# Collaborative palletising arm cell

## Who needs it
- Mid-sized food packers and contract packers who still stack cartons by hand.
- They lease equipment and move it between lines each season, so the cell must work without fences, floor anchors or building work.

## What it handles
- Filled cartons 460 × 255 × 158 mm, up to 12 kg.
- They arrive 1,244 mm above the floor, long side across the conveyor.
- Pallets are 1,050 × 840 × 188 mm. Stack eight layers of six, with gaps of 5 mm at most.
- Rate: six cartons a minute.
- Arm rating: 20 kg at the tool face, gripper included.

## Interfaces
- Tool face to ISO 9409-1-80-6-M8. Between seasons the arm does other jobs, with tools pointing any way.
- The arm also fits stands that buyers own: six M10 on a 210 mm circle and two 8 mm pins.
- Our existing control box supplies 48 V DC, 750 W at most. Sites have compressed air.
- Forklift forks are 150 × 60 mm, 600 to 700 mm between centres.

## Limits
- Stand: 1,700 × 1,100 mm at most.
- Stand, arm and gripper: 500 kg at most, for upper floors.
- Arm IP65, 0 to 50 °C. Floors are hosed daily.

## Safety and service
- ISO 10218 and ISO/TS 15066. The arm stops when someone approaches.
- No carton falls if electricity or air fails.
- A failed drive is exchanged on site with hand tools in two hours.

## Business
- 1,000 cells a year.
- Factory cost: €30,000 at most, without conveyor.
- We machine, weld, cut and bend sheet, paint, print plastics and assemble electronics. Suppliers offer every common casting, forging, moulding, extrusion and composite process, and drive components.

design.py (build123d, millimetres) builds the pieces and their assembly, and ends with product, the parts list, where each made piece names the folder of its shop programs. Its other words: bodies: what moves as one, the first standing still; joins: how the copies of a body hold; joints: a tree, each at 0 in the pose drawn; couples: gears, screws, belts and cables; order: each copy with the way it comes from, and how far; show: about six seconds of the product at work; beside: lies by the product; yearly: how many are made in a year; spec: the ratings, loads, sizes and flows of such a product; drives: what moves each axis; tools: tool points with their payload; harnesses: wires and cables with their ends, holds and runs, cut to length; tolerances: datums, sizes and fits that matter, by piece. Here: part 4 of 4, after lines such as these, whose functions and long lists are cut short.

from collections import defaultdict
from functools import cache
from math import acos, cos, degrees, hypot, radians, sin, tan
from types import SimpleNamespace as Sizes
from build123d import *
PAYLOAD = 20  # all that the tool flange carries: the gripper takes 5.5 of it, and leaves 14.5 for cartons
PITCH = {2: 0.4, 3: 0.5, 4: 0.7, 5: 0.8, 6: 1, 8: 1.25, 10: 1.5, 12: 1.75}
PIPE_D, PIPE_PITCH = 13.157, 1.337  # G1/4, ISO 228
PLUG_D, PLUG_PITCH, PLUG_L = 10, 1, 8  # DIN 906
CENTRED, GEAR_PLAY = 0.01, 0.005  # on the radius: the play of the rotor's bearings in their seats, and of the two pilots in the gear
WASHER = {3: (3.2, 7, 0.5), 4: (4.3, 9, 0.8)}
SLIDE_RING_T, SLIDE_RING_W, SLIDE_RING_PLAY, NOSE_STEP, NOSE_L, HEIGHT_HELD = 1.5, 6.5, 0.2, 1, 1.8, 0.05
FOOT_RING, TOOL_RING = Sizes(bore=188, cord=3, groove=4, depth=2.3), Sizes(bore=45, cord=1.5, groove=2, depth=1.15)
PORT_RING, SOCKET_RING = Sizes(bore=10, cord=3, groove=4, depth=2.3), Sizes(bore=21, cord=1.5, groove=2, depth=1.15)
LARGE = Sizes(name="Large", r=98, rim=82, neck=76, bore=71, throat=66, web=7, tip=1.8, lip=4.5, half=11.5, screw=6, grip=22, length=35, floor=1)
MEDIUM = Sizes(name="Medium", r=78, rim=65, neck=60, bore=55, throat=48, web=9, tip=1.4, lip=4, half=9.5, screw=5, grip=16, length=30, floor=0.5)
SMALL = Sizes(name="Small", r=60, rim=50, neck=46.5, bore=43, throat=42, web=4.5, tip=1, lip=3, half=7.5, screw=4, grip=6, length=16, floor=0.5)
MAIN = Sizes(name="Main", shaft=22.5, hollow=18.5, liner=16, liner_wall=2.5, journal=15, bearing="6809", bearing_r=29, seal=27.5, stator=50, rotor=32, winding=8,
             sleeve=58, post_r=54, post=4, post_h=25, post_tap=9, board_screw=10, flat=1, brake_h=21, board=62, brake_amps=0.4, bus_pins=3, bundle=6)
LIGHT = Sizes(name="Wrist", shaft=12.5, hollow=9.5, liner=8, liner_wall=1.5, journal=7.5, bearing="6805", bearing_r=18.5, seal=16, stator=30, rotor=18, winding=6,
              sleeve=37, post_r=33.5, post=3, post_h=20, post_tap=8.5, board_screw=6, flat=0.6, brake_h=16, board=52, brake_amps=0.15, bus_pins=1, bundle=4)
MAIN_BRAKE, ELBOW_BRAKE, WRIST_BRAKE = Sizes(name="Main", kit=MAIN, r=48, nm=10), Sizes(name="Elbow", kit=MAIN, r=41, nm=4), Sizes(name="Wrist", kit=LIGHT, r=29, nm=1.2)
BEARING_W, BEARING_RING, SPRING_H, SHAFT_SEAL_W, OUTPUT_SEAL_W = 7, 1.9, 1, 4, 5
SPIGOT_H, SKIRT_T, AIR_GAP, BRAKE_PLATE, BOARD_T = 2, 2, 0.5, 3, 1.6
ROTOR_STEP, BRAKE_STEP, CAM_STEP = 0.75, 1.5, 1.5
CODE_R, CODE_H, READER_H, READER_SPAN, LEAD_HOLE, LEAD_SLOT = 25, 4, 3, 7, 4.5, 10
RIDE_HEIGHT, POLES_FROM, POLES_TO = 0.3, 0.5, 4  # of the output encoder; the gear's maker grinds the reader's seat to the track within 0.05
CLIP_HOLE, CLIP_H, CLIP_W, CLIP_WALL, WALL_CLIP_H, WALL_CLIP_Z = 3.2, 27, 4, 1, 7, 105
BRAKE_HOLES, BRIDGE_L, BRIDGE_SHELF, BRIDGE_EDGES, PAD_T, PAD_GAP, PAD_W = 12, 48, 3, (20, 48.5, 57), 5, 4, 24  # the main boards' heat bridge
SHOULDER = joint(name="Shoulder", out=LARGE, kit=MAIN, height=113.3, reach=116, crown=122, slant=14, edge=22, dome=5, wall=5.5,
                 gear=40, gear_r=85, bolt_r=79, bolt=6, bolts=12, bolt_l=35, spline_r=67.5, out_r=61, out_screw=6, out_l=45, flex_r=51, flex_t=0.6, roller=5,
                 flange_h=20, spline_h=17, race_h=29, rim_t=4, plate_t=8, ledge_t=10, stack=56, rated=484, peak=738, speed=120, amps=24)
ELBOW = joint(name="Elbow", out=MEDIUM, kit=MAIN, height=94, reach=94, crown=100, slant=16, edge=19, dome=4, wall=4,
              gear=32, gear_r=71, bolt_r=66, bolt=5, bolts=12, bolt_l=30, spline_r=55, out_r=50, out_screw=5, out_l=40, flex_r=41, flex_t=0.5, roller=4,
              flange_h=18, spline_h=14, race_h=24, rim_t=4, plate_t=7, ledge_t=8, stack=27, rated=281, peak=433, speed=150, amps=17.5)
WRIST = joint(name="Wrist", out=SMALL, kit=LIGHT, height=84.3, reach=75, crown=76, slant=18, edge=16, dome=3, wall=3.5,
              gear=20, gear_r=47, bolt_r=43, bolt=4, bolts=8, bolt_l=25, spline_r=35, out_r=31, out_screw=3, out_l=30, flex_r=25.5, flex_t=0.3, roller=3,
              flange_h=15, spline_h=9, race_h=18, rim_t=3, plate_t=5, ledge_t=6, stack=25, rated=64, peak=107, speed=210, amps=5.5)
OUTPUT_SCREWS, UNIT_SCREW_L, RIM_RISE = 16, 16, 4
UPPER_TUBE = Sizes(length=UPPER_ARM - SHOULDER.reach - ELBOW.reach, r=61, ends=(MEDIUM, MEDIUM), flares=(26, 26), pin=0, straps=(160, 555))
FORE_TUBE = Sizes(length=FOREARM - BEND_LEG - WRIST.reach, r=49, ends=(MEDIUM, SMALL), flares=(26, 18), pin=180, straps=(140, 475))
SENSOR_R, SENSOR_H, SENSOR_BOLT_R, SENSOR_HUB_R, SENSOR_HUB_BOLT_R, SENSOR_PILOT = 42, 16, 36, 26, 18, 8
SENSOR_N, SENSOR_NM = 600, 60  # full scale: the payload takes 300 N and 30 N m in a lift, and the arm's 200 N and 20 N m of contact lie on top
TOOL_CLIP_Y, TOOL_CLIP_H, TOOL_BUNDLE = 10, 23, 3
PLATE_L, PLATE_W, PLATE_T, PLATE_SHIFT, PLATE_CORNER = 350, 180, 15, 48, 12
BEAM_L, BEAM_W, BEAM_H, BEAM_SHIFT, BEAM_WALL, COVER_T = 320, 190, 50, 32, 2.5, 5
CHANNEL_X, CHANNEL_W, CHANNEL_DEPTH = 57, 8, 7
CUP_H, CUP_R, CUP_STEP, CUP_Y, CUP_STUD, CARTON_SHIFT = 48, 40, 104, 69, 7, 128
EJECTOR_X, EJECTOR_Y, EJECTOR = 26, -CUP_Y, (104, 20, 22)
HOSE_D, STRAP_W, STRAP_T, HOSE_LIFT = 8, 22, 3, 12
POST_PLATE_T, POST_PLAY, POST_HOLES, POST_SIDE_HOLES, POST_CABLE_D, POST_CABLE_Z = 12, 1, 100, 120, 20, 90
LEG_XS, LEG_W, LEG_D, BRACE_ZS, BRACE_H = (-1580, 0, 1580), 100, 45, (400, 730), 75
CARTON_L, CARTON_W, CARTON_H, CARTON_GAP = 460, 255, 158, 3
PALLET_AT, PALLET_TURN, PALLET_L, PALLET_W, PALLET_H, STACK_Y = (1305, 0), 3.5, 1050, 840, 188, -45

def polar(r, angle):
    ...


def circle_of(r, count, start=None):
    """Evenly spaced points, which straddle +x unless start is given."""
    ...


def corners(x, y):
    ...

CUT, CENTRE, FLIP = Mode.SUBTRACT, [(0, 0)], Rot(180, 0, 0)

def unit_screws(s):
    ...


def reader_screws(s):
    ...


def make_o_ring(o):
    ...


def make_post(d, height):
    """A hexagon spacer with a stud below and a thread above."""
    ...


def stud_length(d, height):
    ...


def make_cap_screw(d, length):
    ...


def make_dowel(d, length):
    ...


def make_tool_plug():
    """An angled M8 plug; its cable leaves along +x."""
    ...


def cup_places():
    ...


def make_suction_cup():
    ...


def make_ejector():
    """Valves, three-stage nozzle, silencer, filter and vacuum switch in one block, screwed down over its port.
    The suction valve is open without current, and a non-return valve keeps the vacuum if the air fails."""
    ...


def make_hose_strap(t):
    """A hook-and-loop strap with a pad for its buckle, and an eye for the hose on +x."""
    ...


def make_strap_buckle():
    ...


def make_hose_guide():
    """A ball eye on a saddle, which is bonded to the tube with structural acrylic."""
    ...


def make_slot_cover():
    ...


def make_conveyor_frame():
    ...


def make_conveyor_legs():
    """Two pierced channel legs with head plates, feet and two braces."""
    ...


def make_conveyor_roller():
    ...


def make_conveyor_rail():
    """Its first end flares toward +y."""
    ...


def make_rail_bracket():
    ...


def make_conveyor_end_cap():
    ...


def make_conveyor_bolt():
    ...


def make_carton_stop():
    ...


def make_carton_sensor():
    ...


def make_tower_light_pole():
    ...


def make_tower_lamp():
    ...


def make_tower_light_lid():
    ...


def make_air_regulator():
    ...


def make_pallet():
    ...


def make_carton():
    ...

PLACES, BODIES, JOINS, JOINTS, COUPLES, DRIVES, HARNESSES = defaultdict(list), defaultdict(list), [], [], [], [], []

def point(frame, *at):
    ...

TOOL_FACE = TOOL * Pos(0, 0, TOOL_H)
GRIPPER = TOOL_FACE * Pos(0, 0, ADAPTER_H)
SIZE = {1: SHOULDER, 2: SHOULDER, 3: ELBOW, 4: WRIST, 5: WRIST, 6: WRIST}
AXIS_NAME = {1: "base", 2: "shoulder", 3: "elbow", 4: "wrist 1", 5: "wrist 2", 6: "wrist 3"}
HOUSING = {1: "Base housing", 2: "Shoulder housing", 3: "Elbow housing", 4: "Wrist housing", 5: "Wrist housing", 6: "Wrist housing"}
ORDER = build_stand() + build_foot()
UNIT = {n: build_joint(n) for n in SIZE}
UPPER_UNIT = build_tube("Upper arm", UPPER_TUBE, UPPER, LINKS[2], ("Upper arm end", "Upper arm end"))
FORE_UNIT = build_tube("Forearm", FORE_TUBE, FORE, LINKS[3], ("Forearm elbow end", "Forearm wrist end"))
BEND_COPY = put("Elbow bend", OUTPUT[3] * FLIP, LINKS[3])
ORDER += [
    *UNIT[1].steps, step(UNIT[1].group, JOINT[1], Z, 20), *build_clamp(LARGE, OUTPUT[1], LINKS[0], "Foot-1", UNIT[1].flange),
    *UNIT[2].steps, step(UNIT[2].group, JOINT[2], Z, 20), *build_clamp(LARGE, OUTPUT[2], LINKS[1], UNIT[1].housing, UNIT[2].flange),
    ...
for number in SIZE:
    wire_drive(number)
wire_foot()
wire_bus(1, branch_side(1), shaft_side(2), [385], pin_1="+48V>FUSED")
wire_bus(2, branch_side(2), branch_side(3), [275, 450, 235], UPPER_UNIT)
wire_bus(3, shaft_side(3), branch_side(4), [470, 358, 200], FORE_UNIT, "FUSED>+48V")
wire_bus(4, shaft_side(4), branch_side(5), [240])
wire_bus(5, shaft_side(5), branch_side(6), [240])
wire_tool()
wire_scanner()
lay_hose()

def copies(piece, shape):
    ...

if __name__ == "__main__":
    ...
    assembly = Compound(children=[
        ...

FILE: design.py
        *copies("Suction cup", make_suction_cup()),  # Suction cup
        *copies("Tool plug", make_tool_plug()),  # Tool plug
        *copies("Ejector", make_ejector()),  # Ejector
        *copies("Port O-ring", make_o_ring(PORT_RING)),  # Port O-ring
        *copies("Upper arm hose strap", make_hose_strap(UPPER_TUBE)),  # Upper arm hose strap
        *copies("Forearm hose strap", make_hose_strap(FORE_TUBE)),  # Forearm hose strap
        *copies("Strap buckle", make_strap_buckle()),  # Strap buckle
        *copies("Hose guide", make_hose_guide()),  # Hose guide
        *copies("Conveyor frame", make_conveyor_frame()),  # Conveyor frame
        *copies("Conveyor slot cover", make_slot_cover()),  # Conveyor slot cover
        *copies("Conveyor legs", make_conveyor_legs()),  # Conveyor legs
        *copies("Conveyor roller", make_conveyor_roller()),  # Conveyor roller
        *copies("Conveyor rail", make_conveyor_rail()),  # Conveyor rail
        *copies("Rail bracket", make_rail_bracket()),  # Rail bracket
        *copies("Conveyor end cap", make_conveyor_end_cap()),  # Conveyor end cap
        *copies("Conveyor bolt", make_conveyor_bolt()),  # Conveyor bolt
        *copies("Carton stop", make_carton_stop()),  # Carton stop
        *copies("Carton sensor", make_carton_sensor()),  # Carton sensor
        *copies("Tower light pole", make_tower_light_pole()),  # Tower light pole
        *copies("Tower light lid", make_tower_light_lid()),  # Tower light lid
        *copies("Air regulator", make_air_regulator()),  # Air regulator
        *copies("Green lamp", make_tower_lamp()),  # Green lamp
        *copies("Amber lamp", make_tower_lamp()),  # Amber lamp
        *copies("Red lamp", make_tower_lamp()),  # Red lamp
        *copies("Pallet", make_pallet()),  # Pallet
        *copies("Carton", make_carton()),  # Carton
        *copies("Dowel 5x10", make_dowel(5, 10)),  # Dowel 5x10
        *copies("Dowel 8x20", make_dowel(8, 20)),  # Dowel 8x20
        *copies("Screw M2x8", make_cap_screw(2, 8)),  # Screw M2x8
        *copies("Screw M3x6", make_cap_screw(3, 6)),  # Screw M3x6
        *copies("Screw M3x10", make_cap_screw(3, 10)),  # Screw M3x10
        *copies("Screw M3x16", make_cap_screw(3, 16)),  # Screw M3x16
        *copies("Screw M3x25", make_cap_screw(3, 25)),  # Screw M3x25
        *copies("Screw M3x30", make_cap_screw(3, 30)),  # Screw M3x30
        *copies("Screw M4x10", make_cap_screw(4, 10)),  # Screw M4x10
        *copies("Screw M4x16", make_cap_screw(4, 16)),  # Screw M4x16
        *copies("Screw M4x25", make_cap_screw(4, 25)),  # Screw M4x25
        *copies("Screw M5x12", make_cap_screw(5, 12)),  # Screw M5x12
        *copies("Screw M5x30", make_cap_screw(5, 30)),  # Screw M5x30
        *copies("Screw M5x40", make_cap_screw(5, 40)),  # Screw M5x40
        *copies("Screw M6x16", make_cap_screw(6, 16)),  # Screw M6x16
        *copies("Screw M6x20", make_cap_screw(6, 20)),  # Screw M6x20
        *copies("Screw M6x35", make_cap_screw(6, 35)),  # Screw M6x35
        *copies("Screw M6x45", make_cap_screw(6, 45)),  # Screw M6x45
        *copies("Screw M8x14", make_cap_screw(8, 14)),  # Screw M8x14
        *copies("Screw M8x40", make_cap_screw(8, 40)),  # Screw M8x40
        *copies("Screw M10x25", make_cap_screw(10, 25)),  # Screw M10x25
        *copies("Screw M12x25", make_cap_screw(12, 25)),  # Screw M12x25
        *copies("Spacer M3x8", make_post(3, 8)),  # Spacer M3x8
        *copies("Spacer M3x20", make_post(3, 20)),  # Spacer M3x20
        *copies("Spacer M4x25", make_post(4, 25)),  # Spacer M4x25
    ])


# ================================================================ The product
def made(name, material, finish, **more):
    return {name: {"folder": name.lower().replace(" ", "_"), "material": material, "finish": finish, **more}}


def bought(name, what, finish, grams, **more):
    return {name: {"bought": what, "finish": finish, "grams": grams, **more}}


def tapped(d, points, start, end):
    return [{"male": False, "d": d, "pitch": PITCH[d], "from": [x, y, start], "to": [x, y, end]} for x, y in points]


def stud(d, pitch, start, end):
    return [{"male": True, "d": d, "pitch": pitch, "from": [0, 0, start], "to": [0, 0, end]}]

# The castings are solution treated, quenched and aged to T6 before they are machined
CASTING, WROUGHT, STRONG, ALLOY, STAINLESS = "aluminium A356", "aluminium 6061-T6", "aluminium 7075-T6", "alloy steel 42CrMo4", "stainless steel 304"
GREY, BLUE, ANTHRACITE = "#8c8a86 paint", "#a5c8e4 plastic", "#383b3a paint"


def drive_pieces(s, flange_material, grams):
    outer, flexspline, cam, rollers, race, spline, stator, rotor = grams
    gear = f"strain wave gear unit size {s.gear}, ratio 100, hat type, with crossed roller bearing and magnetic encoder track"
    motor = f"frameless servo motor {2 * s.kit.stator} x {s.stack}, 48 V, three-phase"
    outer_threads = tapped(s.bolt, circle_of(s.bolt_r, s.bolts), s.rim_z, s.rim_z - 15) + tapped(3, unit_screws(s), s.rim_z, s.rim_z - 10) + tapped(2, reader_screws(s), s.reader_z, s.reader_z + 7)
    return {
        **made(f"{s.name} output flange", flange_material, "blackened steel" if flange_material == ALLOY else "aluminium"),
        **made(f"{s.name} rotor shaft", ALLOY, "steel"), **made(f"{s.name} motor carrier", CASTING, "aluminium"), **made(f"{s.name} cable liner", "ABS", "white plastic"),
        **made(f"{s.name} cap", "PC-ABS", BLUE), **made(f"{s.name} cap gasket", "foam", "grey rubber"),
        **bought(f"{s.name} gear outer ring", gear, "steel", outer, threads=outer_threads),
        **bought(f"{s.name} flexspline", gear, "blackened steel", flexspline), **bought(f"{s.name} wave generator", gear, "steel", cam),
        **bought(f"{s.name} crossed rollers", gear, "chrome", rollers), **bought(f"{s.name} circular spline", gear, "blackened steel", spline),
        **bought(f"{s.name} bearing race", gear, "steel", race, threads=tapped(s.out_screw, circle_of(s.out_r, OUTPUT_SCREWS), s.race_z, s.out.lip + s.out_l + 1.5)),
        **bought(f"{s.name} output encoder track", gear, "brown plastic", round(s.spline_r / 5)),
        **bought(f"{s.name} output encoder reader", f"absolute magnetic encoder read head for a {2 * (s.spline_r + POLES_TO):.0f} track, ride height 0.1 to 0.5, 20 bit BiSS, 3.3 V, with lead", "green plastic", 3),
        **bought(f"{s.name} output seal", f"rotary lip seal {2 * s.spline_r:.0f} x {2 * (s.gear_r - SKIRT_T)} x {OUTPUT_SEAL_W}", "black rubber", round(s.spline_r / 2), material="rubber NBR"),
        **bought(f"{s.name} stator", motor, "copper", stator), **bought(f"{s.name} rotor", motor, "blackened steel", rotor)}


def kit_pieces(k, grams):
    bearing, code = grams
    bearing_name = f"ball bearing {k.bearing}-2RS, {2 * k.shaft:.0f} x {2 * k.bearing_r:.0f} x {BEARING_W}"
    return {
        **made(f"{k.name} drive board", "FR4", "green plastic"),
        **bought(f"{k.name} bearing inner ring", bearing_name, "steel", round(0.35 * bearing)), **bought(f"{k.name} bearing outer ring", bearing_name, "steel", round(0.65 * bearing)),
        **bought(f"{k.name} liner bush", f"snap-in polymer plain bearing {2 * k.journal:.0f} x {2 * k.liner + 2}, slit, for a {BOARD_T} panel", "dark grey plastic", round(k.journal / 12, 1), material="acetal (POM)"),
        **bought(f"{k.name} wave spring", f"wave spring washer for a {2 * k.bearing_r:.0f} bore, free height 2.5", "blackened steel", 2, flexible=True),
        **bought(f"{k.name} shaft seal", f"rotary lip seal {2 * k.shaft:.0f} x {2 * k.seal:.0f} x {SHAFT_SEAL_W}", "black rubber", 4, material="rubber NBR"),
        **bought(f"{k.name} motor encoder ring", f"two-pole encoder ring magnet {2 * CODE_R}, on a {2 * (k.shaft - BRAKE_STEP):.0f} hub", "brown plastic", code)}


def brake_pieces(b, grams):
    what = f"spring-applied brake {b.nm} N m, hollow, 48 V coil, with a floating disc"
    return {name: spec for part, finish, mass in zip(("body", "hub", "disc"), ("zinc steel", "steel", "blackened steel"), grams) for name, spec in bought(f"{b.name} brake {part}", what, finish, mass).items()}


def drive_tolerances(s):
    """Each pilot is turned in one chucking with its bearing's seat. The heights that place the housing's end against the band are held closely."""
    pilots = {"output flange": (s.pilot_r - GEAR_PLAY, s.flange_h, 1, s.front_z, s.out.lip), "motor carrier": (s.rim_r - GEAR_PLAY, s.gear_z, -1, s.rear_z, s.ledge_z)}
    return {f"{s.name} {piece}": {"general": "ISO 2768-mK", "datums": [[r + 1, 0, face], [r, 0, face + side]],
                                  "features": [{"at": [r, 0, face + side], "size": "js6"}, {"at": [s.kit.bearing_r + CENTRED, 0, seat + BEARING_W / 2], "size": "H6", "position": 0.02},
                                               {"at": [r + 1, 0, back], "place": HEIGHT_HELD}]}
            for piece, (r, face, side, seat, back) in pilots.items()}


def housing_tolerances(s):
    """The end face is turned in one chucking with the drive's seat."""
    return {"general": "ISO 2768-mK", "datums": [[*polar(s.gear_r - 1, 8), s.ledge_z], [s.gear_r, 0, s.ledge_z - 2]],
            "features": [{"at": [s.r - NOSE_STEP - 1.5, 0, s.end_z], "place": HEIGHT_HELD, "ra": 0.8}]}


def slide_ring_tolerances(c):
    r = c.r - SLIDE_RING_W + 1
    return {"general": "ISO 2768-mK", "datums": [[r, 0, 0]], "features": [{"at": [r, 0, SLIDE_RING_T], "place": HEIGHT_HELD}]}


def fastener(name):
    kind, size = name.split()
    d, length = (int(v) for v in size.lstrip("M").split("x"))
    if kind == "Spacer":
        threads = stud(d, PITCH[d], 0, -stud_length(d, length)) + tapped(d, CENTRE, length, length - stud_length(d, length) - 1)
        return bought(name, f"hexagon spacer {size}, male-female, steel", "zinc steel", round(d * d * length / 55, 1), threads=threads)[name]
    return {"bought": f"{'ISO4762' if kind == 'Screw' else 'ISO2338'} {size}"}


CASTOR_UNIT = "levelling castor with a rubber-soled pad, 500 kg, 100 plate"
SCANNER_UNIT = "safety laser scanner, 275 degrees, 24 V 7 W"
CUP_UNIT = f"bellows suction cup {2 * CUP_R}, with G1/4 fitting"
STRAP_UNIT = f"hook-and-loop hose strap {STRAP_W} wide, with steel buckle and hose clip"
CONVEYOR_UNIT = "modular 24 V roller conveyor 3490 x 500, complete with motor rollers, stands, guide rails, end stop with laser distance sensor, tower light and air service unit"
ARM_GRAMS = 64000
STAND_GRAMS, GRIPPER_GRAMS = 389000, 5500  # estimates: base, pedestal and scanner post; gripper
OVER_PICK, PICK = (17.95, 4.5, -4.2, 0.3, 0, -42.95), (17.95, 12.4, -0.3, 12.1, 0, -42.95)
OVER_PLACE, PLACE = (-15.3, 3.1, -2.2, 0.9, 0, -6.2), (-16.1, 25, 1.1, 26.1, 0, -5.4)
# With the whole payload the shoulder gives 410 N m as the mean of this cycle and 615 at most: the load is drawn in for each swing
CYCLE = [  # the six axes and the seconds
    (6, -16, 22, 6, -15, -25, 0.8),  # drawn in, leaning into the swing
    (*OVER_PICK, 0.9),  # over the conveyor's stop
    (*PICK, 0.6),  # down to the rollers
    (*PICK, 0.5),  # until the vacuum switch reports 0.6 bar
    (*OVER_PICK, 0.8),  # lifted
    (2.5, -16, 26, 10, 0, -27.5, 1.1),  # drawn in
    (*OVER_PLACE, 1.1),  # over the pallet
    (*PLACE, 1.2),  # down into the layer
    (*PLACE, 0.2),  # blown off
    (*OVER_PLACE, 0.9)]  # up

product = {
    "name": "Collaborative palletising robot arm cell",
    "yearly": 1000,
    "pieces": {
        **{name: spec for piece in ("Floor plate", "Deck", "Deck rib", "Fork tube", "Middle skirt", "End skirt", "Pedestal sole", "Pedestal tube", "Pedestal head")
           for name, spec in made(piece, STAINLESS, "stainless steel").items()},
        **made("Scanner post", "mild steel S235", "#332f2e paint"), **made("Post plate", WROUGHT, "#332f2e paint"),
        **made("Foot", CASTING, "aluminium"),
        **{name: spec for piece in (*dict.fromkeys(HOUSING.values()), "Elbow bend") for name, spec in made(piece, CASTING, GREY, inside="aluminium").items()},
        **{name: spec for piece in ("Upper arm tube", "Upper arm end", "Forearm tube", "Forearm elbow end", "Forearm wrist end", "Sensor housing", "Tool flange", "Gripper adapter")
           for name, spec in made(piece, WROUGHT, "aluminium").items()},
        **{name: spec for c in (LARGE, MEDIUM, SMALL) for name, spec in (made(f"{c.name} half clamp", "aluminium 7075-T73", "aluminium") | made(f"{c.name} seal band", "rubber EPDM", "black rubber")).items()},
        **{name: spec for c in (LARGE, MEDIUM, SMALL) for name, spec in made(f"{c.name} slide ring", "PTFE", "#c4c6c4 plastic").items()},
        **drive_pieces(SHOULDER, ALLOY, (2010, 310, 560, 130, 1140, 710, 1850, 700)),
        **drive_pieces(ELBOW, STRONG, (1290, 220, 230, 70, 630, 400, 990, 340)),
        **drive_pieces(WRIST, STRONG, (480, 85, 55, 25, 185, 100, 320, 95)),
        **kit_pieces(MAIN, (40, 20)), **kit_pieces(LIGHT, (22, 20)),
        **brake_pieces(MAIN_BRAKE, (720, 78, 35)), **brake_pieces(ELBOW_BRAKE, (520, 78, 20)), **brake_pieces(WRIST_BRAKE, (200, 31, 9)),
        **made("Tool board", "FR4", "green plastic"), **made("Heat bridge", "aluminium 6063-T6", "aluminium"),
        **bought("Thermal pad", f"self-adhesive thermal gap pad {BRIDGE_L} x {PAD_W} x {PAD_T}, die cut, 5 W/mK", "#d9a0a0 plastic", 15, material="silicone"),
        **{f"{name} O-ring": {"bought": f"ORING {o.bore}x{o.cord}"} for name, o in (("Foot", FOOT_RING), ("Tool", TOOL_RING), ("Socket", SOCKET_RING), ("Port", PORT_RING))},
        **{f"Sealing washer M{d}": {"bought": f"NYLON M{d}"} for d in WASHER},
        **made("Gripper plate", WROUGHT, "#2e2c2e paint"), **made("Gripper beam", "aluminium 6063-T6", "aluminium"),
        **made("Beam cover", "aluminium 5052-H32", "aluminium"), **made("Beam gasket", "foam", "black rubber"),
        **bought("Light ring", "LED status ring 196, smoked, 24 V 2 W, with lead", "#55585a plastic", 12, material="PC"),
        **bought("Arm socket", "M23 12-pin flange socket with crimp contacts, 8 A a pin", "zinc steel", 45),
        **bought("Tool socket", "M8 8-pin female panel socket with leads, M10 x 0.75", "zinc steel", 6, threads=stud(10, 0.75, 0, -7) + [tapped(8, CENTRE, 6, 1.5)[0] | {"pitch": 1}]),
        **bought("Tool plug", "M8 8-pin angled plug", "black plastic", 8, threads=stud(8, 1, 6, 2)),
        **bought("Tool seal", "lip seal 100 x 110 x 5", "black rubber", 8, material="rubber NBR"),
        **bought("Force sensor", f"six-axis force torque sensor, {SENSOR_N} N, {SENSOR_NM} N m, overload stops for five times that, 3.3 V SPI, with lead", "aluminium", 200,
                 threads=tapped(5, circle_of(SENSOR_BOLT_R, 6), 0, 9) + tapped(5, circle_of(SENSOR_HUB_BOLT_R, 6), SENSOR_H, SENSOR_H - 9)),
        **bought("Ejector", "compact three-stage vacuum ejector, 60 L/min, flange port, with 24 V 2 W valves (suction normally open, blow-off normally closed), non-return valve, filter and vacuum switch", "#9db4c4 plastic", 120),
        **bought("Gallery plug", f"hexagon socket pipe plug DIN 906 M{PLUG_D} x {PLUG_PITCH}, with thread sealant", "zinc steel", 4, threads=stud(PLUG_D, PLUG_PITCH, 0, -PLUG_L)),
        **bought("Cup fitting", CUP_UNIT, "aluminium", 16, threads=stud(PIPE_D, PIPE_PITCH, 0, -CUP_STUD)), **bought("Suction cup", CUP_UNIT, "#dcdcd4 plastic", 36, material="silicone"),
        **bought("Upper arm hose strap", STRAP_UNIT, "black plastic", 30, material="fabric"), **bought("Forearm hose strap", STRAP_UNIT, "black plastic", 26, material="fabric"),
        **bought("Strap buckle", STRAP_UNIT, "chrome", 9),
        **{name: spec for d in (MAIN.bundle, LIGHT.bundle, TOOL_BUNDLE)
           for name, spec in bought(f"Standoff clip {d}", f"snap-in standoff cable clip, {d} bundle, {CLIP_H} high", "white plastic", 0.5, material="PA6").items()},
        **bought("Tool clip", f"snap-in offset cable clip, {TOOL_CLIP_H} high", "white plastic", 0.5, material="PA6"),
        **bought("Foot wall clip", "self-adhesive cable clip, 6 bundle", "white plastic", 0.8, material="PA6"),
        **bought("Upper arm wall clip", "self-adhesive cable clip, 6 bundle", "white plastic", 0.8, material="PA6"),
        **bought("Forearm wall clip", "self-adhesive cable clip, 4 bundle", "white plastic", 0.7, material="PA6"),
        **bought("Encoder lead seal", f"four-way wire seal for a {LEAD_HOLE} bore", "black rubber", 0.2, material="rubber NBR"),
        **bought("Hose guide", "ball eye on a saddle, for an 8 hose", "#eef0dc plastic", 45, material="ABS"),
        **bought("Grommet", "rubber grommet for a 20 hole in 3 sheet", "black rubber", 3, material="rubber EPDM"),
        **bought("Castor body", CASTOR_UNIT, "#e9e7de paint", 1100), **bought("Castor wheel", CASTOR_UNIT, "black plastic", 150),
        **bought("Castor pad", CASTOR_UNIT, "black plastic", 150), **bought("Castor knob", CASTOR_UNIT, "#b5502a plastic", 15),
        **bought("Safety scanner body", SCANNER_UNIT, "#e8d21e paint", 900, threads=tapped(6, corners(POST_HOLES / 2, POST_HOLES / 2), 0, 12)),
        **bought("Safety scanner display", SCANNER_UNIT, "dark grey plastic", 600), **bought("Safety scanner window", SCANNER_UNIT, "black plastic", 200),
        **bought("Conveyor frame", CONVEYOR_UNIT, ANTHRACITE, 48000), **bought("Conveyor legs", CONVEYOR_UNIT, ANTHRACITE, 16000),
        **bought("Conveyor roller", CONVEYOR_UNIT, "zinc steel", 1100), **bought("Conveyor rail", CONVEYOR_UNIT, "black plastic", 4000),
        **bought("Rail bracket", CONVEYOR_UNIT, "zinc steel", 160), **bought("Conveyor end cap", CONVEYOR_UNIT, "#6f7270 plastic", 60), **bought("Conveyor bolt", CONVEYOR_UNIT, "zinc steel", 17),
        **bought("Carton stop", CONVEYOR_UNIT, "zinc steel", 1580), **bought("Carton sensor", CONVEYOR_UNIT, "black plastic", 30),
        **bought("Tower light pole", CONVEYOR_UNIT, "black plastic", 500), **bought("Air regulator", CONVEYOR_UNIT, "#9a9788 paint", 400),
        **bought("Green lamp", CONVEYOR_UNIT, "#3fd884 plastic", 80), **bought("Amber lamp", CONVEYOR_UNIT, "#d8962c plastic", 80),
        **bought("Red lamp", CONVEYOR_UNIT, "#c83c3c plastic", 80), **bought("Tower light lid", CONVEYOR_UNIT, "black plastic", 20),
        **bought("Conveyor slot cover", CONVEYOR_UNIT, "#d9c520 plastic", 190),
        **bought("Pallet", f"plastic pallet {PALLET_L} x {PALLET_W}", "#2a2e2d plastic", 12000, material="HDPE", prop=True),
        **bought("Carton", f"filled carton {CARTON_L} x {CARTON_W} x {CARTON_H}", "#bfa07c paint", 5000, prop=True),
        **{name: fastener(name) for name in PLACES if name.split()[0] in ("Screw", "Spacer", "Dowel")}},
    "bodies": dict(BODIES),
    "joins": JOINS,
    "joints": JOINTS,
    "couples": COUPLES,
    "drives": DRIVES,
    "tools": [{"on": "Tool flange-1", "at": point(TOOL_FACE, 0, 0, 0), "payload_kg": PAYLOAD}],
    "tolerances": {**drive_tolerances(SHOULDER), **drive_tolerances(ELBOW), **drive_tolerances(WRIST), **{HOUSING[n]: housing_tolerances(s) for n, s in SIZE.items()},
                   **{f"{c.name} slide ring": slide_ring_tolerances(c) for c in (LARGE, MEDIUM, SMALL)}},
    "harnesses": HARNESSES,
    "order": ORDER,
    "beside": ["Pallet-1", "Conveyor frame-1", *(f"Conveyor legs-{k + 1}" for k in range(len(LEG_XS)))],
    "show": [{"move": dict(zip(AXIS_NAME.values(), angles)), "seconds": seconds} for *angles, seconds in CYCLE],
    # The mass leaves out conveyor, pallet and cartons; IP65 is the arm's alone
    "spec": {"grams": ARM_GRAMS + STAND_GRAMS + GRIPPER_GRAMS, "volts": 48, "watts": 750, "ip": 65, "celsius": [0, 50],
             "mates": [["Tool flange-1", "PCD 80"], ["Foot-1", "PCD 210"]],
             # The 0.8 bar lie below the room's pressure
             "flows": [{"of": "air", "bar": 0.8, "in": point(GRIPPER, *cup_places()[-1], PLATE_T + BEAM_H + 10), "out": point(GRIPPER, CHANNEL_X, EJECTOR_Y, -4), "bore": 6}]},
}
